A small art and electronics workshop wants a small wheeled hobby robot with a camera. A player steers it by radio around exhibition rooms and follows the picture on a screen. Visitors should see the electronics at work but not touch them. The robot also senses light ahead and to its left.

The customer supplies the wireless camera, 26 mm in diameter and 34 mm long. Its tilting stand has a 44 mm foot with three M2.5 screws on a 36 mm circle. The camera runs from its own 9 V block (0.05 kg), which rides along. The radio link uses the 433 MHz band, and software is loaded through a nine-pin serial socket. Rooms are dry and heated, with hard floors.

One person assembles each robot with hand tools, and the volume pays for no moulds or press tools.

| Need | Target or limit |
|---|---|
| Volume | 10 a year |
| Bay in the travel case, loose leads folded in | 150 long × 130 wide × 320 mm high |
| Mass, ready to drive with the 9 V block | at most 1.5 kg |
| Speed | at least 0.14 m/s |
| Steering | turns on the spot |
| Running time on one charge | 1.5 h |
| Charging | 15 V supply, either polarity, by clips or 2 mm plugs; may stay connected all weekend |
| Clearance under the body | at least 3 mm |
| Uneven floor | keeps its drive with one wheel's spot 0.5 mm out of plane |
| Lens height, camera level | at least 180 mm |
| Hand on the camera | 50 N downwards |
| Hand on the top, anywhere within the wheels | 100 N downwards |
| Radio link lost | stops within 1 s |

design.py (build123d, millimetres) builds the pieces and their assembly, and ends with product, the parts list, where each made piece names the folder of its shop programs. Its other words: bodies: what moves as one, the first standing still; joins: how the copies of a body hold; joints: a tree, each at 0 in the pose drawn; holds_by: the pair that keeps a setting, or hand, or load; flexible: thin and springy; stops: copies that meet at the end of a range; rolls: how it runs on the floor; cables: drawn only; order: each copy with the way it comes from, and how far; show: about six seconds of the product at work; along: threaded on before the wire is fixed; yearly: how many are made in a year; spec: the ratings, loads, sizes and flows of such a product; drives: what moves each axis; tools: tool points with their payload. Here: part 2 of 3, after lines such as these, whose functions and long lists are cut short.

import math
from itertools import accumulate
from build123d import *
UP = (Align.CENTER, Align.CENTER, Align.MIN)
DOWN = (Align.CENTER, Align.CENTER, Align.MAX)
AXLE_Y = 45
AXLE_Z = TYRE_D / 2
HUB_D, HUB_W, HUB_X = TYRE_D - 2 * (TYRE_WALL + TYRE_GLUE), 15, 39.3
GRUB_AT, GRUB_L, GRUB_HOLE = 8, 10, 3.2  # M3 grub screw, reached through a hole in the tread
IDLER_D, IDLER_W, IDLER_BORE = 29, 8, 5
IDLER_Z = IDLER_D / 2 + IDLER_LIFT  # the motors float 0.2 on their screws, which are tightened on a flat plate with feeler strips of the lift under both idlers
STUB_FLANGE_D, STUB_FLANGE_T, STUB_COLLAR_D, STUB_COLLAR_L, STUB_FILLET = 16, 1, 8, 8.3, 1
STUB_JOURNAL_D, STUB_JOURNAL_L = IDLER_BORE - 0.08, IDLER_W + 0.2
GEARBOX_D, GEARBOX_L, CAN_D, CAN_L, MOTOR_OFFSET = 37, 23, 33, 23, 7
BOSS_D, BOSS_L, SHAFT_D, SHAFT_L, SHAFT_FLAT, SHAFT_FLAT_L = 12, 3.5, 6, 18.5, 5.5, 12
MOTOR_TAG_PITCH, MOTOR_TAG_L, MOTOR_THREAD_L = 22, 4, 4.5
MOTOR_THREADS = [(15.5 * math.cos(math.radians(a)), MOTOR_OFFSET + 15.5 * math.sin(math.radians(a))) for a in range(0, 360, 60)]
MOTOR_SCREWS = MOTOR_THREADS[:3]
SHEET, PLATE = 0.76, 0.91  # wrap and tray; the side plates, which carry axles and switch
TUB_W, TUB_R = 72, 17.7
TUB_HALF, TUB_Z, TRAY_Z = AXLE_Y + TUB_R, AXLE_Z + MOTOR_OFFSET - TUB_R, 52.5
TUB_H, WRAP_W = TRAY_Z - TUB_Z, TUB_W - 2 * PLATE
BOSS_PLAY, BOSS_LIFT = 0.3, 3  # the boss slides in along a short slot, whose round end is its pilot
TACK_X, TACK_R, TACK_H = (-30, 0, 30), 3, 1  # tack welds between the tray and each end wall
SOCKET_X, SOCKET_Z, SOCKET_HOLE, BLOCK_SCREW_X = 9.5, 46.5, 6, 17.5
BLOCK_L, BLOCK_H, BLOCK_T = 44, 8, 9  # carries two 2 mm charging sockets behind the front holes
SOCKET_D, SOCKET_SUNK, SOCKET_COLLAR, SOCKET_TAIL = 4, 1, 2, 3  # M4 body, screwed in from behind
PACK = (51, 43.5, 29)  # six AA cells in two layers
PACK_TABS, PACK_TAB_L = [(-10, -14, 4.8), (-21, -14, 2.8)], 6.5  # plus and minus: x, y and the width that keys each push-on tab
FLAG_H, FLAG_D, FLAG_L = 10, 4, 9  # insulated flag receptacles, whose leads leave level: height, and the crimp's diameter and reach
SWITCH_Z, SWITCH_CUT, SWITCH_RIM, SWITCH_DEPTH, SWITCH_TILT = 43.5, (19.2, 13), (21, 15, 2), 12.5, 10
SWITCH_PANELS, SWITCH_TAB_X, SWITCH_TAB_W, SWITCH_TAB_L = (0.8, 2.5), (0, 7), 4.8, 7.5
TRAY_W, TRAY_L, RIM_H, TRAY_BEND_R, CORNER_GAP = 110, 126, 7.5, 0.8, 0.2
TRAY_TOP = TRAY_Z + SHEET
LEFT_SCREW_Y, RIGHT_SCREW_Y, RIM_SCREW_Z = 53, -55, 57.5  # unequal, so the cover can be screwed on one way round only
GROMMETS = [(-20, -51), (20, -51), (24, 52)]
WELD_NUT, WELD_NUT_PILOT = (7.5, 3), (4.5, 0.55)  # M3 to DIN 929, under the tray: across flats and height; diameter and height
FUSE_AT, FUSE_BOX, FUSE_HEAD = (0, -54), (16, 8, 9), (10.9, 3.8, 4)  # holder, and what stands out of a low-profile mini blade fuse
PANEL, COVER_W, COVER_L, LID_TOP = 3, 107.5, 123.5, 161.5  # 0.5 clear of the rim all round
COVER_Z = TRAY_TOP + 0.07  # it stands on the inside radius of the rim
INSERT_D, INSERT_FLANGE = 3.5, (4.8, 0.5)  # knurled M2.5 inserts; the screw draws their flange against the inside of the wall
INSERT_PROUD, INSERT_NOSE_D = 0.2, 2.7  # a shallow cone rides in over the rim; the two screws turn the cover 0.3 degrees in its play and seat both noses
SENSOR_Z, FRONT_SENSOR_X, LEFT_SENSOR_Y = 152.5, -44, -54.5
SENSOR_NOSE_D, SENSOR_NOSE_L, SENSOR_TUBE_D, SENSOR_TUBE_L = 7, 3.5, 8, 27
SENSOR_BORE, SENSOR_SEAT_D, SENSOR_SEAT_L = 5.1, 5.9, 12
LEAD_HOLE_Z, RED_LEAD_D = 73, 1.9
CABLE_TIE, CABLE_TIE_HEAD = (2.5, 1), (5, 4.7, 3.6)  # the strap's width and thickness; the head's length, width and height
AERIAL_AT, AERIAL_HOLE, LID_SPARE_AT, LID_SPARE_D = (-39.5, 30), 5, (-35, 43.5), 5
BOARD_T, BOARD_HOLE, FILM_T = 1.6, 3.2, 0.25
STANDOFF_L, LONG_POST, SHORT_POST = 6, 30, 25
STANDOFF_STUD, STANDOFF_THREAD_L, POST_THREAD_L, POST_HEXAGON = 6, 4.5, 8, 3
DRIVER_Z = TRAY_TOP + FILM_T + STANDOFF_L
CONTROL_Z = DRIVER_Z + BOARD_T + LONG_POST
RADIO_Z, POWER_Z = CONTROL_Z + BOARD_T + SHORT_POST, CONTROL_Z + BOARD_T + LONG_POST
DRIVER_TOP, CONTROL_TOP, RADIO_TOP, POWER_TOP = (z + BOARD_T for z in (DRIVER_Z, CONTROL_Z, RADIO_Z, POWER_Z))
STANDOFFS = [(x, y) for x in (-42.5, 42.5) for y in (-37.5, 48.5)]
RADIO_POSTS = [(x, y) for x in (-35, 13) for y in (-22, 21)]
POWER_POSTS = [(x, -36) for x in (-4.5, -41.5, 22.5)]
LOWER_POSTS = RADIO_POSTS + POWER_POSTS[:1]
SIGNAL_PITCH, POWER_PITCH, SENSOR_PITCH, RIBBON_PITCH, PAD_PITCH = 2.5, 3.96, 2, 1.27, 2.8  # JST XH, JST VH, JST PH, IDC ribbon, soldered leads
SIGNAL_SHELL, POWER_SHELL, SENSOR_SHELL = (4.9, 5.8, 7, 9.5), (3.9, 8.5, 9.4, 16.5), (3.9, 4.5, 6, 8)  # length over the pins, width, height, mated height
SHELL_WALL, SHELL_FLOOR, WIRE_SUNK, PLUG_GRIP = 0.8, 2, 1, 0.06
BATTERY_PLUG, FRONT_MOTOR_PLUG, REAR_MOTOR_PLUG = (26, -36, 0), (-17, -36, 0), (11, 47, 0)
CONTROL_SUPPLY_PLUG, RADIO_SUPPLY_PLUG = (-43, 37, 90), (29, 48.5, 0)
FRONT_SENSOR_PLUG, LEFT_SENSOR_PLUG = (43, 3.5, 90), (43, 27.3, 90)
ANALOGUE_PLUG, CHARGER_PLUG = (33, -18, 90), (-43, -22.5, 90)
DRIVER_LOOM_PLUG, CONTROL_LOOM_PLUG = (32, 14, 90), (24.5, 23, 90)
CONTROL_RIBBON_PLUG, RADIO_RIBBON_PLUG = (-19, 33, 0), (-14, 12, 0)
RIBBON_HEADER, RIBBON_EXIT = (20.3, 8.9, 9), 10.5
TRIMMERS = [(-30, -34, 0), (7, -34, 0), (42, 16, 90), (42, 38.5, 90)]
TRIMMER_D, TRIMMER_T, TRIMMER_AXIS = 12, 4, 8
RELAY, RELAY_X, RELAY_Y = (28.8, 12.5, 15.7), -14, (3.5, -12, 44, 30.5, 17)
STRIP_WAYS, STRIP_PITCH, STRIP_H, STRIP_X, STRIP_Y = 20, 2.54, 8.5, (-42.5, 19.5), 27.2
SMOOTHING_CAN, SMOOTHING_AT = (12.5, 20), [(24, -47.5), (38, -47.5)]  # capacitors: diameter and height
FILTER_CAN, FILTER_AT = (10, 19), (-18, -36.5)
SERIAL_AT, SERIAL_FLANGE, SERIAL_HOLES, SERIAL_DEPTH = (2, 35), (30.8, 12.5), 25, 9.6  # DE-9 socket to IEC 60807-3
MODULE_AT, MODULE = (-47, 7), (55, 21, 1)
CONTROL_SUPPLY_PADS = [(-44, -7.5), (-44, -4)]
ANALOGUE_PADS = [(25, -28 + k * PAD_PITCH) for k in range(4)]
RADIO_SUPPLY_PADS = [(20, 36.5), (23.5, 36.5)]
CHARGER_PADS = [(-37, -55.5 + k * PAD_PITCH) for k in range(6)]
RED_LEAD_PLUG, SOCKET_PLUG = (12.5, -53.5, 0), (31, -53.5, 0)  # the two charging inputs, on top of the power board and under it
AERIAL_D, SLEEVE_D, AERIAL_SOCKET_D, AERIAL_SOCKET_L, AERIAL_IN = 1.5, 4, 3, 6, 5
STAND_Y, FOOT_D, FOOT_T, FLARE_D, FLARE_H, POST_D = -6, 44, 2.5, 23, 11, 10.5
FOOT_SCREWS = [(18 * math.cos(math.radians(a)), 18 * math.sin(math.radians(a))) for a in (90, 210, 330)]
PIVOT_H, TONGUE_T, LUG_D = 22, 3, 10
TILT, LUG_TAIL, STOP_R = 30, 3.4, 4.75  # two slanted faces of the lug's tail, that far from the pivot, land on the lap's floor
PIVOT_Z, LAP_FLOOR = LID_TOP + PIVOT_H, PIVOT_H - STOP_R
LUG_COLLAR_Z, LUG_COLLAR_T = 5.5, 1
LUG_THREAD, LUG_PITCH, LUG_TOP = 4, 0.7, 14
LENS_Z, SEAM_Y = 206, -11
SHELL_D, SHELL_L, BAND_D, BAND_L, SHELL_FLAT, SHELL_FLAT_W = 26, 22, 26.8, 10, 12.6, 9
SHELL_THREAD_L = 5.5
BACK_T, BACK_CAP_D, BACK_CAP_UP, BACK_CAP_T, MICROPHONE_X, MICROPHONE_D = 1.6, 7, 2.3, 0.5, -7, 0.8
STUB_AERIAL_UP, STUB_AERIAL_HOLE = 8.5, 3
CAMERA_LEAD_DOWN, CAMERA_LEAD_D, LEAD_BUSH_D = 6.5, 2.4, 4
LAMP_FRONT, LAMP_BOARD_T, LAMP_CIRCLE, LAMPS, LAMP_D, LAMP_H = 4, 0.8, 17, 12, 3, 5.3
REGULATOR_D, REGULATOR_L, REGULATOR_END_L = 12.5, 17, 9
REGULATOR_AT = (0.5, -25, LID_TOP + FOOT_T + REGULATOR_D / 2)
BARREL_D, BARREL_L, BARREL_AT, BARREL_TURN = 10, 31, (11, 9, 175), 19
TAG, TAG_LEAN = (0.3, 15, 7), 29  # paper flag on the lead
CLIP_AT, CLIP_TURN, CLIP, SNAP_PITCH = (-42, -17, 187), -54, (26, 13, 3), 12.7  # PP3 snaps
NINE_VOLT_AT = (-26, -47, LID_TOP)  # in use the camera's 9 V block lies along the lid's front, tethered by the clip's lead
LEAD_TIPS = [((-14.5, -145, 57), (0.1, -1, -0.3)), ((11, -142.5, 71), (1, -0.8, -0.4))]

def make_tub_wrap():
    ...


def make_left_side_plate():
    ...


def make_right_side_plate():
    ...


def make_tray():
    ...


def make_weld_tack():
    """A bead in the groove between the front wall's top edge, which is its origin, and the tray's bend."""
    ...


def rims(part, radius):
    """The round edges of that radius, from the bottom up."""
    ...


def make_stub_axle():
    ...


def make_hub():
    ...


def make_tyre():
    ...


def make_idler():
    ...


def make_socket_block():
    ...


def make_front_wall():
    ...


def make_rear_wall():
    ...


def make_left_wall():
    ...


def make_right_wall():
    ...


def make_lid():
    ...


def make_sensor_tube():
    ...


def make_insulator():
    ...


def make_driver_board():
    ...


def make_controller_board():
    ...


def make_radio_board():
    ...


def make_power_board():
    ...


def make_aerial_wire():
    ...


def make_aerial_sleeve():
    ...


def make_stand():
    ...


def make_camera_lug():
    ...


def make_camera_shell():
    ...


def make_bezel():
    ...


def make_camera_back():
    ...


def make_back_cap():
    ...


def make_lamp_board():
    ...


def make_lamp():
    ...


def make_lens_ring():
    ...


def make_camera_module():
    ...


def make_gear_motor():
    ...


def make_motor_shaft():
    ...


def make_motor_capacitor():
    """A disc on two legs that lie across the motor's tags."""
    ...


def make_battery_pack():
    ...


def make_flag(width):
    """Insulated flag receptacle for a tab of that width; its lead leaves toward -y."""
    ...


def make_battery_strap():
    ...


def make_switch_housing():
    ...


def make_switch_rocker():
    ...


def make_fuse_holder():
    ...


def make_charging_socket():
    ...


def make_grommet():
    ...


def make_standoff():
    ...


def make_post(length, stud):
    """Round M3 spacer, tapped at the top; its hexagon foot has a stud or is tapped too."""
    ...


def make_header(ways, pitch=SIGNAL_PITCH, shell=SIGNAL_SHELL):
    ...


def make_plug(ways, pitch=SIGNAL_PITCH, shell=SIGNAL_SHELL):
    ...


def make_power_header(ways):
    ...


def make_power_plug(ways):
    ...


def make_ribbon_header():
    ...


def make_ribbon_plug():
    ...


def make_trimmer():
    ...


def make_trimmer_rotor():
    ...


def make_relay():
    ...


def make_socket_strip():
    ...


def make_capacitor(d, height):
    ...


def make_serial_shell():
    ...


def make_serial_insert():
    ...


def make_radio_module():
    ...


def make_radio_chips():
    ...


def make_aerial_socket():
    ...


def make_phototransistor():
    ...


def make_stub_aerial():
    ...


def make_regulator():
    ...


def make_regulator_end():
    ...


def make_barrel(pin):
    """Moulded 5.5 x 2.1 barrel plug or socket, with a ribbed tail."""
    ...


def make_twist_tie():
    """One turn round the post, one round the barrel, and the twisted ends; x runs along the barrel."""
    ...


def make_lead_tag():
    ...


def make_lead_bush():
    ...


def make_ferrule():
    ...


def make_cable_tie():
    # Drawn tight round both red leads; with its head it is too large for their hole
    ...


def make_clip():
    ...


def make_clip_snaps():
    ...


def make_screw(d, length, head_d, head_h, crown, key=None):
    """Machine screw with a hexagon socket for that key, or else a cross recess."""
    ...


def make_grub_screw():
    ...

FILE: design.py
def make_nut(d, flats, height, with_ring=None):
    """Hexagon nut; a self-locking one is that high with its nylon ring."""
    with BuildPart() as nut:
        with BuildSketch():
            RegularPolygon(flats / 2, 6, major_radius=False)
        extrude(amount=height)
        if with_ring:
            Cylinder(0.47 * flats, with_ring, align=UP)
            fillet(rims(nut, 0.47 * flats)[-1], 0.4)
        Hole(d / 2)
    return nut.part


def make_weld_nut():
    (flats, height), (pilot_d, pilot_h) = WELD_NUT, WELD_NUT_PILOT
    with BuildPart() as nut:
        with BuildSketch():
            RegularPolygon(flats / 2, 6, major_radius=False, rotation=30)
        extrude(amount=-height)
        Cylinder(pilot_d / 2, pilot_h, align=UP)
        Hole(3 / 2)
    return nut.part


def make_insert():
    with BuildPart() as insert:
        Cylinder(INSERT_D / 2, PANEL, align=DOWN)
        Cone(INSERT_D / 2, INSERT_NOSE_D / 2, INSERT_PROUD, align=UP)
        with Locations((0, 0, -PANEL)):
            Cylinder(INSERT_FLANGE[0] / 2, INSERT_FLANGE[1], align=DOWN)
        Hole(2.5 / 2)
    return insert.part


def make_washer(bore, outside):
    with BuildPart() as washer:
        Cylinder(outside / 2, 0.5, align=UP)
        Hole(bore / 2)
    return washer.part


# ---------------------------------------------------------------- places

def facing_left(x, y, z):
    return Pos(x, y, z) * Location(Plane.YZ)


def facing_front(x, y, z):
    return Pos(x, y, z) * Location(Plane.XZ)


def on_board(place, top):
    return Pos(place[0], place[1], top) * Rot(0, 0, place[2])


HALF_TURN, FLIP = Rot(0, 0, 180), Rot(180, 0, 0)
DIAGONAL = (Location(), HALF_TURN)  # the right side is the left side turned round
MOTORS = [turn * facing_left(WRAP_W / 2, -AXLE_Y, AXLE_Z) for turn in DIAGONAL]
MOTOR_ENDS = [motor * Pos(0, MOTOR_OFFSET, -GEARBOX_L - CAN_L) for motor in MOTORS]
SHAFTS = [motor * HALF_TURN for motor in MOTORS]  # flat and grub screw face the floor
HUBS = [shaft * Pos(0, 0, HUB_X - WRAP_W / 2) for shaft in SHAFTS]
STUBS = [turn * facing_left(TUB_W / 2, AXLE_Y, IDLER_Z) for turn in DIAGONAL]
BLOCK = facing_front(0, SHEET - TUB_HALF, SOCKET_Z)
SWITCH = HALF_TURN * facing_left(TUB_W / 2, 0, SWITCH_Z)
FLAGS = [Pos(x, y, TUB_Z + SHEET + PACK[2]) for x, y, _ in PACK_TABS]
RIM_SCREWS = [turn * facing_left(TRAY_W / 2, y, RIM_SCREW_Z) for turn, y in zip(DIAGONAL, (LEFT_SCREW_Y, -RIGHT_SCREW_Y))]
SENSORS = [facing_front(FRONT_SENSOR_X, PANEL - COVER_L / 2, SENSOR_Z), facing_left(COVER_W / 2 - PANEL, LEFT_SENSOR_Y, SENSOR_Z)]
POWER_PLUGS = [on_board(place, DRIVER_TOP) for place in (FRONT_MOTOR_PLUG, REAR_MOTOR_PLUG)]
PAIR_PLUGS = [on_board(place, DRIVER_TOP) for place in (CONTROL_SUPPLY_PLUG, RADIO_SUPPLY_PLUG)]
SENSOR_PLUGS = [on_board(place, DRIVER_TOP) for place in (FRONT_SENSOR_PLUG, LEFT_SENSOR_PLUG)]
INPUT_PLUGS = [on_board(RED_LEAD_PLUG, POWER_TOP), on_board(SOCKET_PLUG, POWER_Z) * FLIP]
LOOM_PLUGS = [on_board(DRIVER_LOOM_PLUG, DRIVER_TOP), on_board(CONTROL_LOOM_PLUG, CONTROL_Z) * FLIP]
RIBBON_PLUGS = [on_board(CONTROL_RIBBON_PLUG, CONTROL_TOP), on_board(RADIO_RIBBON_PLUG, RADIO_TOP)]
SERIAL = Pos(*SERIAL_AT, RADIO_TOP + SERIAL_FLANGE[1] / 2) * HALF_TURN * Location(Plane.XZ)
RADIO = Pos(*MODULE_AT, RADIO_TOP) * HALF_TURN * Location(Plane.YZ) * Pos(0, 0, -MODULE[2] / 2)
PIVOT = facing_left(0, STAND_Y, PIVOT_Z) * FLIP
CAMERA = facing_front(0, SEAM_Y, LENS_Z)
REGULATOR = facing_left(*REGULATOR_AT)
BARREL = Pos(BARREL_AT) * Rot(0, 0, BARREL_TURN) * Location(Plane.YZ)
SNAP_CLIP = Pos(CLIP_AT) * Rot(0, 0, CLIP_TURN)

if __name__ == "__main__":
    stub_axle, hub, tyre, idler, sensor_tube = make_stub_axle(), make_hub(), make_tyre(), make_idler(), make_sensor_tube()
    motor, shaft, capacitor, grub = make_gear_motor(), make_motor_shaft(), make_motor_capacitor(), make_grub_screw()
    standoff, long_post, short_post, insert = make_standoff(), make_post(LONG_POST, stud=False), make_post(SHORT_POST, stud=True), make_insert()
    grommet, socket, sensor, regulator_end = make_grommet(), make_charging_socket(), make_phototransistor(), make_regulator_end()
    power_header, power_plug = make_power_header(2), make_power_plug(2)
    pair_header, pair_plug, loom_header, loom_plug = make_header(2), make_plug(2), make_header(8), make_plug(8)
    sensor_header, sensor_plug = make_header(3, SENSOR_PITCH, SENSOR_SHELL), make_plug(3, SENSOR_PITCH, SENSOR_SHELL)
    input_header, input_plug, tack, lamp = make_header(3), make_plug(3), make_weld_tack(), make_lamp()
    ribbon_header, ribbon_plug, trimmer, rotor = make_ribbon_header(), make_ribbon_plug(), make_trimmer(), make_trimmer_rotor()
    rim_screw, axle_screw, foot_screw = (make_screw(2.5, length, 4.5, 2.5, 0.25, 2) for length in (4, 6, 10))
    board_screw, post_screw = (make_screw(3, length, 5.6, 2.4, 1.3) for length in (5, 8))
    motor_screw, block_screw = make_screw(3, 4, 5.7, 1.65, 1.35, 2), make_screw(2.5, 8, 5, 2.1, 1.1)
    stack_nut, foot_nut, small_washer = make_weld_nut(), make_nut(2.5, 5, 2, 2.75), make_washer(2.7, 6)
    relay, strip, smoothing, ferrule = make_relay(), make_socket_strip(), make_capacitor(*SMOOTHING_CAN), make_ferrule()
    stub_end = STUB_COLLAR_L + STUB_JOURNAL_L
    assembly = Compound(children=[
        Pos(0, 0, TUB_Z) * make_tub_wrap(),  # Tub wrap-1
        facing_left(WRAP_W / 2, 0, TUB_Z) * make_left_side_plate(),  # Left side plate-1
        HALF_TURN * facing_left(WRAP_W / 2, 0, TUB_Z) * make_right_side_plate(),  # Right side plate-1
        Pos(0, 0, TRAY_Z) * make_tray(),  # Tray-1
        *[turn * Pos(x, -TUB_HALF, TRAY_Z) * tack for turn in DIAGONAL for x in TACK_X],  # Weld tack
        *[at * stub_axle for at in STUBS],  # Stub axle
        *[at * Pos(0, 0, STUB_COLLAR_L + 0.1) * idler for at in STUBS],  # Idler
        *[at * Pos(0, 0, stub_end) * small_washer for at in STUBS],  # Axle washer
        *[at * Pos(0, 0, stub_end + 0.5) * axle_screw for at in STUBS],  # Axle screw
        *[at * motor for at in MOTORS],  # Gear motor
        *[at * shaft for at in SHAFTS],  # Motor shaft
        *[at * Pos(0, 1.5, -1.5) * capacitor for at in MOTOR_ENDS],  # Motor capacitor
        *[at * Pos(x, y, PLATE) * motor_screw for at in MOTORS for x, y in MOTOR_SCREWS],  # Motor screw
        *[at * hub for at in HUBS],  # Hub
        *[at * Pos(0, SHAFT_FLAT - SHAFT_D / 2 + GRUB_L, GRUB_AT) * Rot(-90, 0, 0) * grub for at in HUBS],  # Grub screw
        *[at * tyre for at in HUBS],  # Tyre
        Pos(0, 0, TUB_Z + SHEET) * make_battery_pack(),  # Battery pack-1
        Pos(0, 0, TUB_Z + SHEET) * make_battery_strap(),  # Battery strap-1
        FLAGS[0] * make_flag(PACK_TABS[0][2]),  # Plus receptacle-1
        FLAGS[1] * make_flag(PACK_TABS[1][2]),  # Minus receptacle-1
        BLOCK * make_socket_block(),  # Socket block-1
        *[BLOCK * Pos(x, 0, -BLOCK_T) * socket for x in (-SOCKET_X, SOCKET_X)],  # Charging socket
        *[BLOCK * Pos(x, 0, SHEET) * block_screw for x in (-BLOCK_SCREW_X, BLOCK_SCREW_X)],  # Block screw
        SWITCH * make_switch_housing(),  # Main switch housing-1
        SWITCH * make_switch_rocker(),  # Main switch rocker-1
        *[Pos(x, y, TRAY_TOP) * grommet for x, y in GROMMETS],  # Grommet
        Pos(*FUSE_AT, TRAY_TOP) * make_fuse_holder(),  # Fuse holder-1
        Pos(0, 0, TRAY_TOP) * make_insulator(),  # Insulator-1
        *[Pos(x, y, TRAY_TOP + FILM_T) * standoff for x, y in STANDOFFS],  # Standoff
        *[Pos(x, y, TRAY_Z) * stack_nut for x, y in STANDOFFS],  # Stack nut
        Pos(0, 0, DRIVER_Z) * make_driver_board(),  # Driver board-1
        *[Pos(x, y, DRIVER_TOP) * board_screw for x, y in STANDOFFS],  # Board screw
        *[Pos(x, y, DRIVER_TOP) * long_post for x, y in LOWER_POSTS],  # Long post
        *[Pos(x, y, DRIVER_Z) * FLIP * post_screw for x, y in LOWER_POSTS],  # Post screw
        on_board(BATTERY_PLUG, DRIVER_TOP) * make_power_header(4),  # Battery header-1
        on_board(BATTERY_PLUG, DRIVER_TOP) * make_power_plug(4),  # Battery plug-1
        *[at * power_header for at in POWER_PLUGS],  # Power header
        *[at * power_plug for at in POWER_PLUGS],  # Power plug
        *[at * pair_header for at in PAIR_PLUGS],  # Two-way header
        *[at * pair_plug for at in PAIR_PLUGS],  # Two-way plug
        *[at * sensor_header for at in SENSOR_PLUGS],  # Sensor header
        *[at * sensor_plug for at in SENSOR_PLUGS],  # Sensor plug
        on_board(ANALOGUE_PLUG, DRIVER_TOP) * make_header(4),  # Four-way header-1
        on_board(ANALOGUE_PLUG, DRIVER_TOP) * make_plug(4),  # Four-way plug-1
        on_board(CHARGER_PLUG, DRIVER_TOP) * make_header(6),  # Six-way header-1
        on_board(CHARGER_PLUG, DRIVER_TOP) * make_plug(6),  # Six-way plug-1
        *[at * loom_header for at in LOOM_PLUGS],  # Eight-way header
        *[at * loom_plug for at in LOOM_PLUGS],  # Eight-way plug
        *[on_board(place, DRIVER_TOP) * trimmer for place in TRIMMERS],  # Trimmer
        *[on_board(place, DRIVER_TOP) * facing_front(0, -TRIMMER_T / 2, TRIMMER_AXIS) * rotor for place in TRIMMERS],  # Trimmer rotor
        *[Pos(RELAY_X, y, DRIVER_TOP) * relay for y in RELAY_Y],  # Relay
        Pos(0, 0, CONTROL_Z) * make_controller_board(),  # Controller board-1
        *[Pos(x, STRIP_Y, CONTROL_TOP) * strip for x in STRIP_X],  # Socket strip
        Pos(*POWER_POSTS[0], CONTROL_TOP) * make_post(LONG_POST, stud=True),  # Stacking post-1
        *[Pos(x, y, CONTROL_TOP) * long_post for x, y in POWER_POSTS[1:]],  # Long post
        *[Pos(x, y, CONTROL_Z) * FLIP * post_screw for x, y in POWER_POSTS[1:]],  # Post screw
        *[Pos(x, y, CONTROL_TOP) * short_post for x, y in RADIO_POSTS],  # Short post
        *[at * ribbon_header for at in RIBBON_PLUGS],  # Ribbon header
        *[at * ribbon_plug for at in RIBBON_PLUGS],  # Ribbon plug
        Pos(0, 0, RADIO_Z) * make_radio_board(),  # Radio board-1
        *[Pos(x, y, RADIO_TOP) * post_screw for x, y in RADIO_POSTS],  # Post screw
        SERIAL * make_serial_shell(),  # Serial socket shell-1
        SERIAL * make_serial_insert(),  # Serial socket insert-1
        RADIO * make_radio_module(),  # Radio module-1
        RADIO * make_radio_chips(),  # Radio module chips-1
        Pos(*AERIAL_AT, RADIO_TOP) * make_aerial_socket(),  # Aerial socket-1
        Pos(*AERIAL_AT, RADIO_TOP + AERIAL_SOCKET_L - AERIAL_IN) * make_aerial_wire(),  # Aerial wire-1
        Pos(*AERIAL_AT, RADIO_TOP + AERIAL_SOCKET_L) * make_aerial_sleeve(),  # Aerial sleeve-1
        Pos(0, 0, POWER_Z) * make_power_board(),  # Power board-1
        *[Pos(x, y, POWER_TOP) * smoothing for x, y in SMOOTHING_AT],  # Smoothing capacitor
        Pos(*FILTER_AT, POWER_TOP) * make_capacitor(*FILTER_CAN),  # Filter capacitor-1
        *[at * input_header for at in INPUT_PLUGS],  # Three-way header
        *[at * input_plug for at in INPUT_PLUGS],  # Three-way plug
        *[Pos(x, y, POWER_TOP) * post_screw for x, y in POWER_POSTS],  # Post screw
        facing_front(0, PANEL - COVER_L / 2, COVER_Z) * make_front_wall(),  # Front wall-1
        HALF_TURN * facing_front(0, PANEL - COVER_L / 2, COVER_Z) * make_rear_wall(),  # Rear wall-1
        facing_left(COVER_W / 2 - PANEL, 0, COVER_Z) * make_left_wall(),  # Left wall-1
        HALF_TURN * facing_left(COVER_W / 2 - PANEL, 0, COVER_Z) * make_right_wall(),  # Right wall-1
        Pos(0, 0, LID_TOP - PANEL) * make_lid(),  # Lid-1
        *[at * Pos(0, 0, (COVER_W - TRAY_W) / 2) * insert for at in RIM_SCREWS],  # Rim insert
        *[at * rim_screw for at in RIM_SCREWS],  # Rim screw
        Pos(0, PANEL - COVER_L / 2 + CABLE_TIE_HEAD[1] / 2, LEAD_HOLE_Z) * Rot(0, 90, 0) * make_cable_tie(),  # Cable tie-1
        *[Location(Plane(at, z_dir=heading)) * ferrule for at, heading in LEAD_TIPS],  # Ferrule
        *[at * sensor_tube for at in SENSORS],  # Sensor tube
        *[at * Pos(0, 0, SENSOR_SEAT_L - SENSOR_TUBE_L) * sensor for at in SENSORS],  # Phototransistor
        Pos(0, STAND_Y, LID_TOP) * make_stand(),  # Stand-1
        *[Pos(x, STAND_Y + y, LID_TOP + FOOT_T) * foot_screw for x, y in FOOT_SCREWS],  # Foot screw
        *[Pos(x, STAND_Y + y, LID_TOP - PANEL) * FLIP * small_washer for x, y in FOOT_SCREWS],  # Foot washer
        *[Pos(x, STAND_Y + y, LID_TOP - PANEL - 0.5) * FLIP * foot_nut for x, y in FOOT_SCREWS],  # Foot nut
        Pos(0, STAND_Y, PIVOT_Z) * make_camera_lug(),  # Camera lug-1
        PIVOT * Pos(0, 0, TONGUE_T / 2) * make_screw(3, 6, 5.6, 2.4, 1.3),  # Pivot screw-1
        Pos(0, STAND_Y, LENS_Z - SHELL_FLAT) * FLIP * make_nut(LUG_THREAD, 7, 2),  # Lock nut-1
        CAMERA * make_camera_shell(),  # Camera shell-1
        CAMERA * make_bezel(),  # Bezel-1
        CAMERA * Pos(0, 0, -SHELL_L) * make_camera_back(),  # Camera back-1
        CAMERA * Pos(0, BACK_CAP_UP, -SHELL_L - BACK_T) * make_back_cap(),  # Back cap-1
        CAMERA * Pos(0, 0, LAMP_FRONT) * make_lamp_board(),  # Lamp board-1
        *[CAMERA * Rot(0, 0, (k + 0.5) * 360 / LAMPS) * Pos(LAMP_CIRCLE / 2, 0, LAMP_FRONT) * lamp for k in range(LAMPS)],  # Lamp
        CAMERA * Pos(0, 0, LAMP_FRONT) * make_lens_ring(),  # Lens ring-1
        CAMERA * Pos(0, 0, LAMP_FRONT) * make_camera_module(),  # Camera module-1
        CAMERA * Pos(0, STUB_AERIAL_UP, -SHELL_L - BACK_T) * make_stub_aerial(),  # Stub aerial-1
        CAMERA * Pos(0, -CAMERA_LEAD_DOWN, -SHELL_L) * make_lead_bush(),  # Lead bush-1
        REGULATOR * make_regulator(),  # Regulator-1
        *[REGULATOR * turn * Pos(0, 0, REGULATOR_L / 2) * regulator_end for turn in (Location(), FLIP)],  # Regulator end
        BARREL * FLIP * make_barrel(pin=False),  # Barrel socket-1
        BARREL * make_barrel(pin=True),  # Barrel plug-1
        Pos(0, STAND_Y, BARREL_AT[2]) * Rot(0, 0, BARREL_TURN) * make_twist_tie(),  # Twist tie-1
        BARREL * Pos(0, 0, -BARREL_L - 1.6) * Rot(0, 0, TAG_LEAN) * make_lead_tag(),  # Lead tag-1
        SNAP_CLIP * make_clip(),  # Battery clip-1
        SNAP_CLIP * Pos(0, 0, CLIP[2]) * make_clip_snaps(),  # Battery clip snaps-1
    ])


# ---------------------------------------------------------------- wiring

RISE, DROP = Vector(0, 0, 1), Vector(0, 0, -1)
AHEAD, ASTERN, LEFT, RIGHT = Vector(0, -1, 0), Vector(0, 1, 0), Vector(1, 0, 0), Vector(-1, 0, 0)
RED, BLACK, YELLOW, GREY = "#e8263c plastic", "black plastic", "#e0ac28 plastic", "#b9b9c0 plastic"


def spot(place, *point):
    return (place * Pos(*point)).position


def contacts(place, ways, pitch=SIGNAL_PITCH, shell=SIGNAL_SHELL):
    """Where the wires enter a plug."""
    return [spot(place, (k - (ways - 1) / 2) * pitch, 0, shell[3] - WIRE_SUNK) for k in range(ways)]


def run(points, leave, arrive):
    points = [Vector(p) for p in points]
    along = [0, *accumulate((b - a).length for a, b in zip(points, points[1:]))]
    return Edge.make_spline(points, [Vector(leave).normalized(), Vector(arrive).normalized()], parameters=along, scale=False)


def cable(d, finish, way, body="chassis", step=5):
    count = max(3, round(way.length / step))
    return {"d": d, "finish": finish, "through": [[body, way @ (k / count), way % (k / count)] for k in range(count + 1)]}


def wire(d, finish, leave, points, arrive, body="chassis"):
    return cable(d, finish, run(points, leave, arrive), body, max(2, 2.5 * d))


def twisted_pair(d, finish, leave, starts, points, ends, arrive, lay=14):
    """Two wires laid round each other between two pairs of terminals."""
    line = run([(starts[0] + starts[1]) / 2, *points, (ends[0] + ends[1]) / 2], leave, arrive)
    count, across, strands = round(4 * line.length / lay), (starts[0] - starts[1]).normalized(), ([], [])
    for k in range(2, count - 2):
        along = line % (k / count)
        across = (across - along * across.dot(along)).normalized().rotate(Axis((0, 0, 0), along), 90 * (k > 2))
        for strand, side in zip(strands, (1, -1)):
            strand.append(line @ (k / count) + across * (side * d / 2))
    if across.dot(ends[0] - ends[1]) < 0:
        ends = ends[::-1]
    return [cable(d, finish, run([a, *strand, b], leave, arrive), step=lay / 4) for a, strand, b in zip(starts, strands, ends)]


def beside(points, shift):
    return [Vector(p) + Vector(shift) for p in points]


def camera_lead():
    """From the camera out through its back, and in a slack loop to the regulator."""
    inside = [["camera", spot(CAMERA, 0, -CAMERA_LEAD_DOWN, z), ASTERN] for z in (-SHELL_L, -SHELL_L - BACK_T - 1)]
    loop = run([(13, 28, 191), (23, 20, 183.5), (28, 8, 180.5), (28.5, -11, 173), (25.5, -21.5, 170.5), spot(REGULATOR, 0, 0, REGULATOR_L / 2 + REGULATOR_END_L)], (1, 0, -0.7), RIGHT)
    return {"d": CAMERA_LEAD_D, "finish": BLACK, "through": inside + cable(CAMERA_LEAD_D, BLACK, loop)["through"]}


PLUS_LEAD, MINUS_LEAD = [spot(at, 0, -FLAG_L, FLAG_H - FLAG_D / 2) for at in FLAGS]
SWITCH_IN, SWITCH_OUT = [spot(SWITCH, x, 0, -SWITCH_DEPTH - SWITCH_TAB_L) for x in SWITCH_TAB_X]
SOCKET_TAILS = [spot(BLOCK, x, 0, -BLOCK_T - SOCKET_COLLAR - SOCKET_TAIL) for x in (SOCKET_X, -SOCKET_X)]
FUSE_ENDS = [Vector(FUSE_AT[0] + side * FUSE_BOX[0] / 2, FUSE_AT[1], TRAY_TOP + 7) for side in (-1, 1)]
BATTERY_IN = contacts(on_board(BATTERY_PLUG, DRIVER_TOP), 4, POWER_PITCH, POWER_SHELL)  # switched plus, charging plus, empty, minus
FRONT_DRIVE, REAR_DRIVE = [contacts(at, 2, POWER_PITCH, POWER_SHELL) for at in POWER_PLUGS]
CONTROL_FEED, RADIO_FEED = [contacts(at, 2) for at in PAIR_PLUGS]
FRONT_EYE, LEFT_EYE = [contacts(at, 3, SENSOR_PITCH, SENSOR_SHELL)[::2] for at in SENSOR_PLUGS]
RED_LEADS_IN, SOCKETS_IN = [contacts(at, 3)[::2] for at in INPUT_PLUGS]
FRONT_TAGS, REAR_TAGS = [[spot(at, side * MOTOR_TAG_PITCH / 2, 0, -MOTOR_TAG_L) for side in (-1, 1)] for at in MOTOR_ENDS]
FRONT_LEGS, LEFT_LEGS = [[spot(at, x, 0, -SENSOR_TUBE_L - 1) for x in (-1.27, 1.27)] for at in SENSORS]


def grommet_way(number, x, y):
    return [(GROMMETS[number][0] + x, GROMMETS[number][1] + y, z) for z in (TRAY_Z - 2, TRAY_TOP + 2)]


def arch(contact, radius):
    """Up in front of a plug, and over into it."""
    return [*[contact + Vector(0, radius * (math.cos(a) - 1), 1 + radius * math.sin(a)) for a in map(math.radians, (180, 135, 90, 45))], contact]


def service_loop(finish, start, end, way):
    """One wire of a loom between two boards: way gives x and z, and it drifts evenly along y."""
    return wire(1.1, finish, RISE, [start, *[(x, start.Y + (end.Y - start.Y) * k / (len(way) + 1), z) for k, (x, z) in enumerate(way, 1)], end], RISE)


def clip_lead(finish, side):
    way = [(46.5, 25, 176.5), (42, 31, 181), (30, 28, 187), (22, 19, 187.5), (20, 7, 182.5), (17.5, -6, 178), (11.5, -14, 179), (3, -16.5, 183), (-5, -12.5, 188), (-11, -5, 192), (-21, -4, 194), (-29, -7.5, 191)]
    start, end = spot(BARREL, 0, 0.8 * side, BARREL_L), spot(SNAP_CLIP, 0, CLIP[1] / 2 + 2, CLIP[2] / 2 + 0.75 * side)
    return wire(1.5, finish, spot(BARREL, 0, 0, 1) - BARREL.position, [start, *beside(way, (0, 0, 0.8 * side)), end], SNAP_CLIP.position - spot(SNAP_CLIP, 0, 1, 0))

# Rails
#   Battery, 7.2 V, 4.9 A at most: pack (with its own thermal cut-out), flag receptacles, 5 A fuse, main switch, four-way battery plug on the driver board; 0.75 mm2 leads.
#   Drive, 7.2 V, 0.7 A a motor at its rating and 2.2 A stalled: enable relay K5, then a 0.75 A resetting fuse for each bridge, which trips on a jammed motor,
#     then relays K1, K2 (front left) and K3, K4 (rear right), 12 A contacts, 10 A plugs, 0.5 mm2 leads. A resting bridge shorts its motor, which is the brake.
#     There is no stop button: the main switch cuts drives and logic, on the charger too, and the firmware must drop K5 after 0.5 s of radio silence.
#   Logic, 7.2 V, 0.5 A behind a 1.1 A resetting fuse: a pair of leads each to the 5 V regulators of the controller and radio boards.
#   Relay coils, 6 V, 0.35 A at most, from a low-dropout regulator on the logic rail.
#   Sensors, 5 V, 20 mA from a low-dropout regulator; levels go up the red loom, comparator and relay lines up the yellow one.
#   Charger, 15 V of either polarity, 0.125 A, a tenth of the pack's capacity, which it bears for days: the red leads and the front sockets each have a plug and a bridge
#     on the power board, then one current source, a blocking diode, a 0.5 A fuse, the six-wire loom and the battery plug's second lead to the pack's side of the switch.
#   Camera, 0.15 A from a 9 V block, which is put on the empty clip for use: barrel plug, 8 V regulator, two-core lead to the camera.
CABLES = [
    wire(1.8, RED, AHEAD, [PLUS_LEAD, (-13.5, -33, 43), (-18.3, -45, 43.2), *grommet_way(0, 0.95, -0.8), (-15, -53.3, 60), FUSE_ENDS[0]], LEFT),
    wire(1.8, RED, LEFT, [FUSE_ENDS[1], (15, -53.3, 60), *grommet_way(1, -0.95, -0.8)[::-1], (19, -45, 43.2), (18.5, -30, 44), (14, -11, 46), (2, -0.5, 44.5), SWITCH_IN], RIGHT),
    wire(1.8, RED, LEFT, [SWITCH_OUT, (-2, -8.5, 43), (12, -18, 42), (21, -31, 43), (21.5, -45, 43.2), *grommet_way(1, 0.95, -0.8), (20.5, -51.5, 64), *arch(BATTERY_IN[0], 7)], DROP),
    wire(1.4, RED, LEFT, [FUSE_ENDS[1] + Vector(0, -1.7, 0), (15, -56.2, 62), (21.5, -55.2, 67), (23.7, -52.6, 72), *arch(BATTERY_IN[1], 7.5)], DROP),
    wire(1.8, BLACK, AHEAD, [MINUS_LEAD, (-21.3, -33, 42.8), (-21, -45, 43.2), *grommet_way(0, -0.95, -0.8), (-19, -52, 63), (-10, -49.5, 67.5), (4, -46.5, 65), (17, -45, 63), (28, -45.5, 64), (31.7, -48.8, 70), *arch(BATTERY_IN[3], 7)], DROP),
    wire(1.4, RED, ASTERN, [SOCKET_TAILS[0], (10.7, -43.3, 46.4), (14.3, -41.5, 46.2), (17.8, -43, 46), (19.1, -46.5, 46.4), *grommet_way(1, -0.75, 1.2), (17.5, -49.3, 66), (17, -51, 80), (24, -53.3, 99), SOCKETS_IN[0]], RISE),
    wire(1.4, RED, ASTERN, [SOCKET_TAILS[1], (-7, -41, 46.5), (3, -37, 46.5), (15, -36.5, 46.4), (20.2, -40.5, 46), (20.8, -46, 46.2), *grommet_way(1, 0.75, 1.2), (23.5, -49, 62), (27.5, -50.5, 72), (28.5, -52, 84), (32, -53.3, 101), SOCKETS_IN[1]], RISE),
    wire(1.4, RED, RIGHT, [FRONT_TAGS[0], (-21, -56, 26), (-25.5, -53, 35), (-25, -48, 42), (-22.3, -47.8, 47), *grommet_way(0, -0.75, 1.2), *arch(FRONT_DRIVE[0], 5)], DROP),
    wire(1.4, BLACK, RIGHT, [FRONT_TAGS[1], (-20.5, -36, 26.5), (-18, -43, 36), (-15.8, -47, 43), (-18, -48.8, 47.3), *grommet_way(0, 0.75, 1.2), *arch(FRONT_DRIVE[1], 5)], DROP),
    wire(1.4, RED, LEFT, [REAR_TAGS[0], (21, 55.5, 28), (23, 54, 40), *grommet_way(2, -0.75, 1.4), (22.5, 54.6, 61), (20, 55.5, 73.5), (16.5, 54.5, 82.5), (11.5, 50.5, 84.5), REAR_DRIVE[0]], DROP),
    wire(1.4, BLACK, LEFT, [REAR_TAGS[1], (22, 37, 27), (25, 49, 40), *grommet_way(2, 0.75, 1.4), (24.6, 54.6, 61), (23.5, 55.5, 73.5), (17.5, 52, 82.5), REAR_DRIVE[1]], DROP),
    *[wire(1.2, finish, RISE, [start, (-44.5, 28, 77 + lift), (-46, 15, 75 + lift), (-45, 0.5 + lift, 77 + lift), (*pad, CONTROL_Z)], RISE)
      for finish, start, pad, lift in zip((RED, BLACK), CONTROL_FEED, CONTROL_SUPPLY_PADS, (0, 2.5))],
    *[wire(1.7, RED, RISE, [start, (29 + side, 55, 85), (29 + side, 55, 98), (23 + side, 41, 108), (*pad, RADIO_Z)], RISE)
      for start, pad, side in zip(RADIO_FEED, RADIO_SUPPLY_PADS, (-1.2, 1.2))],
    *[service_loop(YELLOW, start, end, [(34.5, 75), (41, 77.3), (46.5, 79.5), (47, 85), (42, 87.5), (36, 84), (32.5, 78.8), (28.8, 77), (25.6, 78.5)])
      for start, end in zip(contacts(LOOM_PLUGS[0], 8), contacts(LOOM_PLUGS[1], 8))],
    *[service_loop(RED, start, Vector(*pad, CONTROL_Z), [(35, 74.5), (40.5, 76), (45, 79), (44.5, 84.5), (39, 86), (33, 83.5), (27, 84.5)])
      for start, pad in zip(contacts(on_board(ANALOGUE_PLUG, DRIVER_TOP), 4), ANALOGUE_PADS)],
    *[wire(1.3, RED if k == 3 else YELLOW, DROP, [(*pad, POWER_Z), (-42 + k % 2, -55 + 1.1 * k, 104), (-45 + k % 2, -51 + 1.1 * k, 86 + 0.5 * k), (-45 + k % 2, -38 + 1.5 * k, 77.5 + 1.2 * k), end], DROP)
      for k, (pad, end) in enumerate(zip(CHARGER_PADS, contacts(on_board(CHARGER_PLUG, DRIVER_TOP), 6)))],
    *[wire(RIBBON_PITCH, RED if k == 0 else GREY, ASTERN, beside([spot(RIBBON_PLUGS[0], 0, 3.2, RIBBON_EXIT), (-20, 46, 104.5), (-21, 52, 116), (-20.5, 45, 131), (-18, 31, 138), (-15, 22, 132.5), spot(RIBBON_PLUGS[1], 0, 3.2, RIBBON_EXIT)], ((k - 4.5) * RIBBON_PITCH, 0, 0)), AHEAD)
      for k in range(10)],
    *twisted_pair(1, YELLOW, RISE, FRONT_EYE, [(43.5, 1.5, 80), (44.5, -2, 94), (46, -11, 115), (46, -11, 132), (46, 8, 134), (47, 30, 130), (46, 47, 131), (41, 55, 143), (22, 53, 152), (0, 39, 154), (-22, 16, 154), (-41, -10, 153)], FRONT_LEGS, AHEAD),
    *twisted_pair(1, YELLOW, RISE, LEFT_EYE, [(43, 31, 80), (42.5, 30.5, 94), (37, 13, 121), (29, 2, 142), (15, -6, 146), (-15, -3, 137), (-36, -14, 134), (-46, -31, 131), (-47, -47, 131), (-44, -56, 140), (-28, -57, 147), (-8, -56.5, 151), (10, -55, SENSOR_Z)], LEFT_LEGS, LEFT),
    wire(RED_LEAD_D, RED, RISE, [RED_LEADS_IN[0], (8.2, -53.6, 137.5), (3.7, -53.8, 139.3), (-0.8, -54, 137.1), (-2.5, -54.2, 132.5), (-2.2, -54.5, POWER_Z), (-1.5, -50.5, 100), (-1, -46.5, 81), (-1, -54.5, LEAD_HOLE_Z + 0.1), (-1, -60, LEAD_HOLE_Z), (-7, -70, 73.5), (-16, -81, 72.5), (-24, -95, 70), (-26, -108, 67), (-21.5, -123, 63), (-16, -137, 59), LEAD_TIPS[0][0]], LEAD_TIPS[0][1]),
    wire(RED_LEAD_D, RED, RISE, [RED_LEADS_IN[1], (13.5, -54.4, 138.3), (8.5, -55.8, 140.6), (3.6, -56.5, 138.3), (1.9, -56.4, 133), (2.2, -55.5, POWER_Z), (5, -50.5, 102), (2.5, -46.5, 81), (1, -54.5, LEAD_HOLE_Z + 0.1), (0.95, -58, LEAD_HOLE_Z), (0.6, -61, LEAD_HOLE_Z), (-4, -69, 74.5), (-10.5, -78, 75), (-15, -92, 76), (-15, -107, 78), (-9, -121, 78), (0, -133, 75), LEAD_TIPS[1][0]], LEAD_TIPS[1][1]),
    camera_lead(),
    wire(CAMERA_LEAD_D, BLACK, RIGHT, [spot(REGULATOR, 0, 0, -REGULATOR_L / 2 - REGULATOR_END_L), (-24.5, -22, 170.5), (-28.5, -14, 172.5), (-26.5, -6, 174.5), spot(BARREL, 0, 0, -BARREL_L - 3.2), spot(BARREL, 0, 0, -BARREL_L)], BARREL.position - spot(BARREL, 0, 0, -1)),
    clip_lead(RED, 1),
    clip_lead(BLACK, -1),
]


# ---------------------------------------------------------------- product

def made(folder, material, finish):
    return {"folder": folder, "material": material, "finish": finish}


def bought(name, material, finish, grams, *threads):
    return {"bought": name, "material": material, "finish": finish, "grams": grams, **({"threads": list(threads)} if threads else {})}


def thread(male, d, pitch, start, end):
    return {"male": male, "d": d, "pitch": pitch, "from": list(start), "to": list(end)}


def post_threads(length, stud):
    return thread(stud, 3, 0.5, (0, 0, 0), (0, 0, -POST_THREAD_L if stud else POST_THREAD_L)), thread(False, 3, 0.5, (0, 0, length), (0, 0, length - POST_THREAD_L))


def copies(name, first, last=None):
    return [f"{name}-{k}" for k in range(first, (last or first) + 1)]


def put(names, way=None, travel=20, **more):
    return {"put": [names] if isinstance(names, str) else names, **({"from": list(way), "travel": travel} if way else {}), **more}


def group(name, *steps):
    return {"group": name, "steps": list(steps)}


STAINLESS, ACRYLIC = "stainless steel 304", "acrylic"
TINT = "#8e9fdc clear"
MOTOR = "gear motor 37 mm, 520 can, 50:1 spur, 7.2 V, 100 rpm, 0.2 N m, 2.2 A stalled"
MAIN_SWITCH = "rectangular rocker switch 21 x 15, cut-out 19.2 x 13, 1-pole, 10 A"
VIDEO = "wireless mini camera 26 x 34, CMOS, 2.4 GHz, with microphone and 12 infrared lamps, 8 V 1.2 W"
TILT_STAND = "tilting stand with friction hinge and M4 stud, sold with the wireless mini camera"
INLINE = "inline regulator 9 V to 8 V, 0.5 A"
TRANSCEIVER = "433 MHz transceiver module, 5 V 0.1 W, 20 pins"
DRIVEN_SIDES = ((1, LEFT, "Left side plate-1"), (2, RIGHT, "Right side plate-1"))
DRIVER_PARTS = ["Battery header-1", *copies("Power header", 1, 2), *copies("Two-way header", 1, 2), *copies("Sensor header", 1, 2), "Four-way header-1", "Six-way header-1", "Eight-way header-1"]
CAMERA_PARTS = ["Camera shell-1", "Bezel-1", "Camera back-1", "Back cap-1", "Lamp board-1", *copies("Lamp", 1, LAMPS), "Lens ring-1", "Camera module-1", "Stub aerial-1", "Lead bush-1"]
RECEPTACLES = ["Plus receptacle-1", "Minus receptacle-1"]
CANS = [*copies("Smoothing capacitor", 1, 2), "Filter capacitor-1"]
WALLS = ["Front wall-1", "Rear wall-1", "Left wall-1", "Right wall-1"]
LIFT = (BOSS_LIFT - 0.1) * math.cos(math.radians(45))

product = {
    "name": "Camera rover",
    "yearly": 10,
    "pieces": {
        "Tub wrap": made("tub_wrap", STAINLESS, "stainless steel"),
        "Left side plate": made("left_side_plate", STAINLESS, "stainless steel"),
        "Right side plate": made("right_side_plate", STAINLESS, "stainless steel"),
        "Tray": made("tray", STAINLESS, "stainless steel"),
        "Stub axle": made("stub_axle", STAINLESS, "stainless steel"),
        "Idler": made("idler", "acetal (POM)", "black plastic"),
        "Hub": made("hub", "PVC", "#241816 plastic"),
        "Tyre": made("tyre", "rubber NR", "#8c8a86 rubber"),
        "Socket block": made("socket_block", "acetal (POM)", "black plastic"),
        "Insulator": made("insulator", "PET", "clear"),
        "Front wall": made("front_wall", ACRYLIC, TINT),
        "Rear wall": made("rear_wall", ACRYLIC, TINT),
        "Left wall": made("left_wall", ACRYLIC, TINT),
        "Right wall": made("right_wall", ACRYLIC, TINT),
        "Lid": made("lid", ACRYLIC, TINT),
        "Sensor tube": made("sensor_tube", ACRYLIC, "black plastic"),
        "Driver board": made("driver_board", "FR4", "#b5704c plastic"),
        "Controller board": made("controller_board", "FR4", "#2f8a5c plastic"),
        "Radio board": made("radio_board", "FR4", "#6f7f45 plastic"),
        "Power board": made("power_board", "FR4", "#2f8a5c plastic"),
        "Aerial wire": {**made("aerial_wire", "brass C260", "#2a2826 paint"), "flexible": True},
        "Stand": bought(TILT_STAND, "aluminium", "aluminium", 17),
        "Camera lug": bought(TILT_STAND, "aluminium", "aluminium", 1.3, thread(True, LUG_THREAD, LUG_PITCH, (0, 0, LUG_TOP), (0, 0, LUG_COLLAR_Z + LUG_COLLAR_T))),
        "Pivot screw": bought(TILT_STAND, "steel", "chrome", 0.6),
        "Camera shell": bought(VIDEO, "aluminium", "aluminium", 21,
                               thread(False, LUG_THREAD, LUG_PITCH, (0, -SHELL_FLAT, SEAM_Y - STAND_Y), (0, SHELL_THREAD_L - SHELL_FLAT, SEAM_Y - STAND_Y))),
        "Bezel": bought(VIDEO, "aluminium", "aluminium", 4),
        "Camera back": bought(VIDEO, "aluminium", "aluminium", 2.2),
        "Back cap": bought(VIDEO, "ABS", "black plastic", 0.02),
        "Lamp board": bought(VIDEO, "FR4", "#8c8c90 plastic", 0.5),
        "Lamp": bought(VIDEO, "epoxy", "#f2f2f6 plastic", 0.05),
        "Lens ring": bought(VIDEO, "ABS", "#77777a plastic", 0.5),
        "Camera module": bought(VIDEO, "ABS", "black plastic", 0.5),
        "Stub aerial": bought(VIDEO, "PVC", "black rubber", 1),
        "Lead bush": bought(VIDEO, "rubber", "black rubber", 0.02),
        "Weld tack": bought("TIG filler wire 308L, laid as a tack", STAINLESS, "stainless steel", 0.06),
        "Gear motor": bought(MOTOR, "steel", "#96958f paint", 135, *[thread(False, 3, 0.5, (x, y, 0), (x, y, -MOTOR_THREAD_L)) for x, y in MOTOR_THREADS]),
        "Motor shaft": bought(MOTOR, "steel", "steel", 6),
        "Motor capacitor": bought("ceramic capacitor 100 nF 50 V", "ceramic", "#c8781e plastic", 0.2),
        "Battery pack": bought("NiMH battery pack 6 x AA, 7.2 V, 1.3 Ah, with thermal cut-out and push-on tabs", "steel", "#eea23c plastic", 135),
        **{f"{pole} receptacle": bought(f"insulated flag receptacle {width} x 0.5, 10 A", "brass", finish, 0.6)
           for pole, finish, (_, _, width) in zip(("Plus", "Minus"), (RED, BLACK), PACK_TABS)},
        "Battery strap": {**bought("hook-and-loop strap 12 x 200", "nylon webbing", "black fabric", 1), "flexible": True},
        "Main switch housing": bought(MAIN_SWITCH, "pa66", "black plastic", 3),
        "Main switch rocker": bought(MAIN_SWITCH, "pa66", "black plastic", 1),
        "Fuse holder": bought("inline holder with low-profile mini blade fuse, 5 A", "pa66", "white plastic", 2),
        "Charging socket": bought("2 mm socket, M4 screw-in, 10 A", "brass", "nickel", 1, thread(True, SOCKET_D, 0.7, (0, 0, BLOCK_T - SOCKET_SUNK), (0, 0, 0))),
        "Grommet": {**bought("rubber grommet for an 8 mm hole, 8 x 5, 1 mm panel, slit", "rubber", "black rubber", 0.48), "flexible": True},
        "Standoff": bought("male-female hexagon standoff M3 x 6 + 6, 5.5 across flats, brass", "brass", "brass", 1.41,
                           thread(True, 3, 0.5, (0, 0, -0.75), (0, 0, -STANDOFF_STUD)), thread(False, 3, 0.5, (0, 0, STANDOFF_L), (0, 0, STANDOFF_L - STANDOFF_THREAD_L))),
        "Long post": bought("female-female spacer M3 x 30, round with hexagon foot, nylon", "pa66", "#e4e0d6 plastic", 0.7, *post_threads(LONG_POST, stud=False)),
        "Stacking post": bought("male-female spacer M3 x 30 + 8, round with hexagon foot, nylon", "pa66", "#e4e0d6 plastic", 0.8, *post_threads(LONG_POST, stud=True)),
        "Short post": bought("male-female spacer M3 x 25 + 8, round with hexagon foot, nylon", "pa66", "#e4e0d6 plastic", 0.7, *post_threads(SHORT_POST, stud=True)),
        "Battery header": bought("JST VH header B4P-VH, 4 ways, 10 A", "pa66", "#3a3a3c plastic", 1.1),
        "Battery plug": bought("JST VH plug, 4 ways, 10 A", "pa66", RED, 1.1),
        "Sensor header": bought("JST PH header, 3 ways, 2 A", "pa66", "#3a3a3c plastic", 0.2),
        "Sensor plug": bought("JST PH plug, 3 ways, 2 A", "pa66", "black plastic", 0.2),
        "Power header": bought("JST VH header B2P-VH, 2 ways, 10 A", "pa66", "#3a3a3c plastic", 0.6),
        "Power plug": bought("JST VH plug, 2 ways, 10 A", "pa66", RED, 0.6),
        **{f"{word}-way {part}": bought(f"JST XH {part}, {ways} ways, 3 A", "pa66", finish, round(0.12 * ways, 1))
           for word, ways in (("Two", 2), ("Three", 3), ("Four", 4), ("Six", 6), ("Eight", 8)) for part, finish in (("header", RED if ways == 8 else "#3a3a3c plastic"), ("plug", RED))},
        "Ribbon header": bought("IDC box header, 2 x 5 ways", "pbt", "black plastic", 1.2),
        "Ribbon plug": bought("IDC ribbon plug, 2 x 5 ways", "pbt", GREY, 1.2),
        "Trimmer": bought("upright trimmer potentiometer 12 mm, 10k", "pa66", "black plastic", 0.8),
        "Trimmer rotor": bought("upright trimmer potentiometer 12 mm, 10k", "pa66", "white plastic", 0.1),
        "Relay": bought("changeover relay G2RL-1, 6 V coil, 12 A", "pbt", "#e03848 plastic", 11),
        "Socket strip": bought("socket strip, 20 ways, 2.54 pitch", "pbt", "#2f7fe0 plastic", 1.6),
        "Smoothing capacitor": bought("electrolytic capacitor 1000 uF 25 V", "aluminium", "#1c2230 plastic", 3.5),
        "Filter capacitor": bought("electrolytic capacitor 470 uF 25 V", "aluminium", "#2446b4 plastic", 2),
        "Serial socket shell": bought("DE-9 socket, right angle, with board locks", "steel", "nickel", 4),
        "Serial socket insert": bought("DE-9 socket, right angle, with board locks", "pbt", "#2f8fdc plastic", 3),
        "Radio module": bought(TRANSCEIVER, "FR4", "#2f6660 plastic", 4),
        "Radio module chips": bought(TRANSCEIVER, "epoxy", "#30303a plastic", 1),
        "Aerial socket": {**bought("sprung board socket for a 1.5 mm pin", "phosphor bronze", "tin", 0.3), "flexible": True},
        "Aerial sleeve": {**bought("silicone sleeving 4 x 1.45", "silicone", "white plastic", 1.4), "flexible": True},
        "Phototransistor": bought("phototransistor 5 mm, 30 V", "epoxy", "black plastic", 0.3),
        "Regulator": bought(INLINE, "aluminium", "#dcdce4 plastic", 4),
        "Regulator end": bought(INLINE, "PVC", "black plastic", 0.6),
        "Barrel socket": bought("moulded barrel socket 5.5 x 2.1 on the camera's lead", "PVC", "black plastic", 3),
        "Barrel plug": bought("moulded barrel plug 5.5 x 2.1 on the clip's lead", "PVC", "black plastic", 4),
        "Twist tie": {**bought("twist tie 0.8 x 100, plastic-coated iron wire", "steel", "#34343a plastic", 0.3), "flexible": True},
        "Lead tag": bought("flag label on the camera's lead", "paper", "#c4d0de plastic", 0.1),
        "Ferrule": bought("bare wire ferrule 0.34 mm2", "copper", "tin", 0.05),
        "Cable tie": {**bought("cable tie 2.5 x 100, nylon, 80 N", "pa66", "#d8dce8 plastic", 0.3), "flexible": True},
        "Battery clip": bought("9 V battery clip PP3 with leads", "PVC", "black plastic", 1),
        "Battery clip snaps": bought("9 V battery clip PP3 with leads", "brass", "nickel", 1),
        "Motor screw": {"bought": "ISO7380 M3x4", "finish": "zinc steel"},
        "Grub screw": {"bought": "ISO4026 M3x10"},
        "Axle screw": {"bought": "ISO4762 M2.5x6", "finish": "blackened steel"},
        "Rim screw": {"bought": "ISO4762 M2.5x4", "finish": "blackened steel"},
        "Rim insert": bought("flanged knurled brass insert M2.5, 3.5 x 3.2, chamfered", "brass", "brass", 0.17, thread(False, 2.5, 0.45, (0, 0, INSERT_PROUD), (0, 0, -PANEL - INSERT_FLANGE[1]))),
        "Foot screw": {"bought": "ISO4762 M2.5x10", "finish": "blackened steel"},
        "Block screw": {"bought": "ISO7045 M2.5x8", "finish": "chrome"},
        "Board screw": {"bought": "ISO7045 M3x5"},
        "Post screw": {"bought": "ISO7045 M3x8"},
        "Axle washer": {"bought": "ISO7089 M2.5"},
        "Foot washer": {"bought": "ISO7089 M2.5"},
        "Stack nut": bought("hexagon weld nut DIN 929 M3, stainless", STAINLESS, "stainless steel", 0.8, thread(False, 3, 0.5, (0, 0, WELD_NUT_PILOT[1]), (0, 0, -WELD_NUT[1]))),
        "Foot nut": {"bought": "ISO10511 M2.5"},
        "Lock nut": {"bought": "ISO4035 M4"},
    },
    "bodies": {
        "chassis": ["Tub wrap-1"],
        "front left wheel": ["Motor shaft-1", "Hub-1", "Grub screw-1", "Tyre-1"],
        "rear right wheel": ["Motor shaft-2", "Hub-2", "Grub screw-2", "Tyre-2"],
        "rear left idler": ["Idler-1"],
        "front right idler": ["Idler-2"],
        "camera": ["Camera lug-1", "Lock nut-1", *CAMERA_PARTS],
        "rocker": ["Main switch rocker-1"],
    },
    "joins": [
        # Motor, axle and board screws go in with medium thread locker, for which the joins have no word
        # TIG stitches at the tabs, tacks under the tray and at its nuts, and a fillet round each stub's flange; only the six large tacks are drawn
        *[[plate, other, "weld"] for k, _, plate in DRIVEN_SIDES for other in ("Tub wrap-1", "Tray-1", f"Stub axle-{k}")],
        ["Tray-1", "Tub wrap-1", "weld"],
        *[[name, "Tray-1", "weld"] for name in copies("Weld tack", 1, 6) + copies("Stack nut", 1, 4)],
        *[[f"Tyre-{k}", f"Hub-{k}", "glue"] for k in (1, 2)],  # cyanoacrylate, keyed by the knurl
        *[[f"Motor capacitor-{k}", f"Gear motor-{k}", "solder"] for k in (1, 2)],
        ["Battery strap-1", "Battery pack-1", "tie"],  # runs through two slots in the floor and closes on itself by hook and loop
        *[[name, "Battery pack-1", "press"] for name in RECEPTACLES],
        ["Main switch housing-1", "Right side plate-1", "snap"],
        *[[name, "Tray-1", "snap"] for name in copies("Grommet", 1, 3)],
        ["Fuse holder-1", "Tray-1", "glue"],  # adhesive tape, which is not drawn
        *[[name, "Driver board-1", "solder"] for name in DRIVER_PARTS + copies("Trimmer", 1, 4) + copies("Relay", 1, 5)],
        *[[name, "Controller board-1", "solder"] for name in ("Eight-way header-2", "Ribbon header-1", *copies("Socket strip", 1, 2))],
        *[[name, "Power board-1", "solder"] for name in CANS + copies("Three-way header", 1, 2)],
        *[[name, "Radio board-1", "solder"] for name in ("Ribbon header-2", "Serial socket insert-1", "Radio module-1", "Aerial socket-1")],
        # Plugs go on and off by hand, and are held by their contacts' springs and their latches
        *[[name.replace("header", "plug"), name, "press"] for name in (*DRIVER_PARTS, "Eight-way header-2", *copies("Three-way header", 1, 2), *copies("Ribbon header", 1, 2))],
        ["Barrel plug-1", "Barrel socket-1", "press"],
        ["Aerial wire-1", "Aerial socket-1", "clamp"],  # the socket's sprung jaws; the aerial pulls out before the cover is lifted
        ["Aerial sleeve-1", "Aerial wire-1", "press"],  # stretched on
        # Solvent cement, on panels that are annealed after cutting
        *[[name, "Lid-1", "glue"] for name in WALLS], *[[end, side, "glue"] for end in WALLS[:2] for side in WALLS[2:]],
        ["Sensor tube-1", "Front wall-1", "glue"], ["Sensor tube-2", "Left wall-1", "glue"],
        ["Rim insert-1", "Left wall-1", "glue"], ["Rim insert-2", "Right wall-1", "glue"],  # two-part acrylic cement, which fills their knurl
        # Epoxy
        *[[f"Phototransistor-{k}", f"Sensor tube-{k}", "glue"] for k in (1, 2)],
        # Inside bought units
        ["Radio module chips-1", "Radio module-1", "solder"],
        ["Battery clip snaps-1", "Battery clip-1", "glue"],
        ["Regulator-1", "Stand-1", "rests"],  # lies on the foot between its two leads
        ["Twist tie-1", "Stand-1", "tie"], ["Twist tie-1", "Barrel socket-1", "tie"],
    ],
    "joints": [
        *[{"name": name, "type": "hinge", "on": "chassis", "moves": name, "at": at.position, "axis": [1, 0, 0]}
          for name, at in zip(("front left wheel", "rear right wheel", "rear left idler", "front right idler"), HUBS + [at * Pos(0, 0, STUB_COLLAR_L + IDLER_W / 2) for at in STUBS])],
        # The stand's own screw clamps the lug to the post
        {"name": "camera tilt", "type": "hinge", "on": "chassis", "moves": "camera", "at": PIVOT.position, "axis": [1, 0, 0], "range": [-TILT, TILT], "holds_by": ["Stand-1", "Camera lug-1"]},
        {"name": "main switch", "type": "hinge", "on": "chassis", "moves": "rocker", "at": spot(SWITCH, 0, 0, SWITCH_RIM[2] / 2), "axis": [0, 0, 1], "range": [0, 2 * SWITCH_TILT], "holds_by": ["Main switch rocker-1", "Main switch housing-1"]},
    ],
    "stops": [{"joint": "camera tilt", "at": at, "between": ["Camera lug-1", "Stand-1"]} for at in (-TILT, TILT)],
    "drives": [{"joint": name, "by": [f"Gear motor-{k}", f"Motor shaft-{k}"], "rated": 0.2, "peak": 0.7, "speed": 600} for k, name in ((1, "front left wheel"), (2, "rear right wheel"))],
    "tools": [{"on": "Lid-1", "at": NINE_VOLT_AT, "payload_kg": 0.05}],  # the lid is the carrier, and the camera's 9 V block its only load
    "rolls": {"along": [0, -1, 0], "wheels": [["front left wheel", "Tyre-1"], ["rear right wheel", "Tyre-2"], ["rear left idler", "Idler-1"], ["front right idler", "Idler-2"]]},
    "cables": CABLES,
    # Leads are soldered, plugged and threaded with the parts that they end on, and have no steps of their own
    "order": [
        put("Tub wrap-1"),
        *[step for k, out, plate in DRIVEN_SIDES for step in (group(f"side {k}", put(plate), put(f"Stub axle-{k}", out)), put(f"@side {k}", out))],
        group("tray", put("Tray-1"), put(copies("Stack nut", 1, 4), DROP)),
        put("@tray", RISE),
        put(copies("Weld tack", 1, 3), AHEAD), put(copies("Weld tack", 4, 6), ASTERN),
        *[step for k, out, _ in DRIVEN_SIDES for step in (
            group(f"motor {k}", put([f"Gear motor-{k}", f"Motor shaft-{k}"]), put(f"Motor capacitor-{k}", RISE)),
            put(f"@motor {k}", path=[[0, out.X * LIFT, LIFT], [-out.X * (SHAFT_L + 1), 0, 0], [0, out.X * 35, 0], [0, 0, 70]]),
            put(copies("Motor screw", 3 * k - 2, 3 * k), out))],
        group("socket block", put("Socket block-1"), put(copies("Charging socket", 1, 2), ASTERN)),
        put("@socket block", path=[[0, 45, 0], [0, 0, 30]]),
        put(copies("Block screw", 1, 2), AHEAD),
        put("Battery pack-1", RISE, 70),
        put("Battery strap-1", in_place="tied"),
        put(RECEPTACLES, RISE),
        put(["Main switch housing-1", "Main switch rocker-1"], RIGHT, 45),
        put(copies("Grommet", 1, 3), RISE),
        put("Fuse holder-1", RISE),
        put("Insulator-1", RISE),
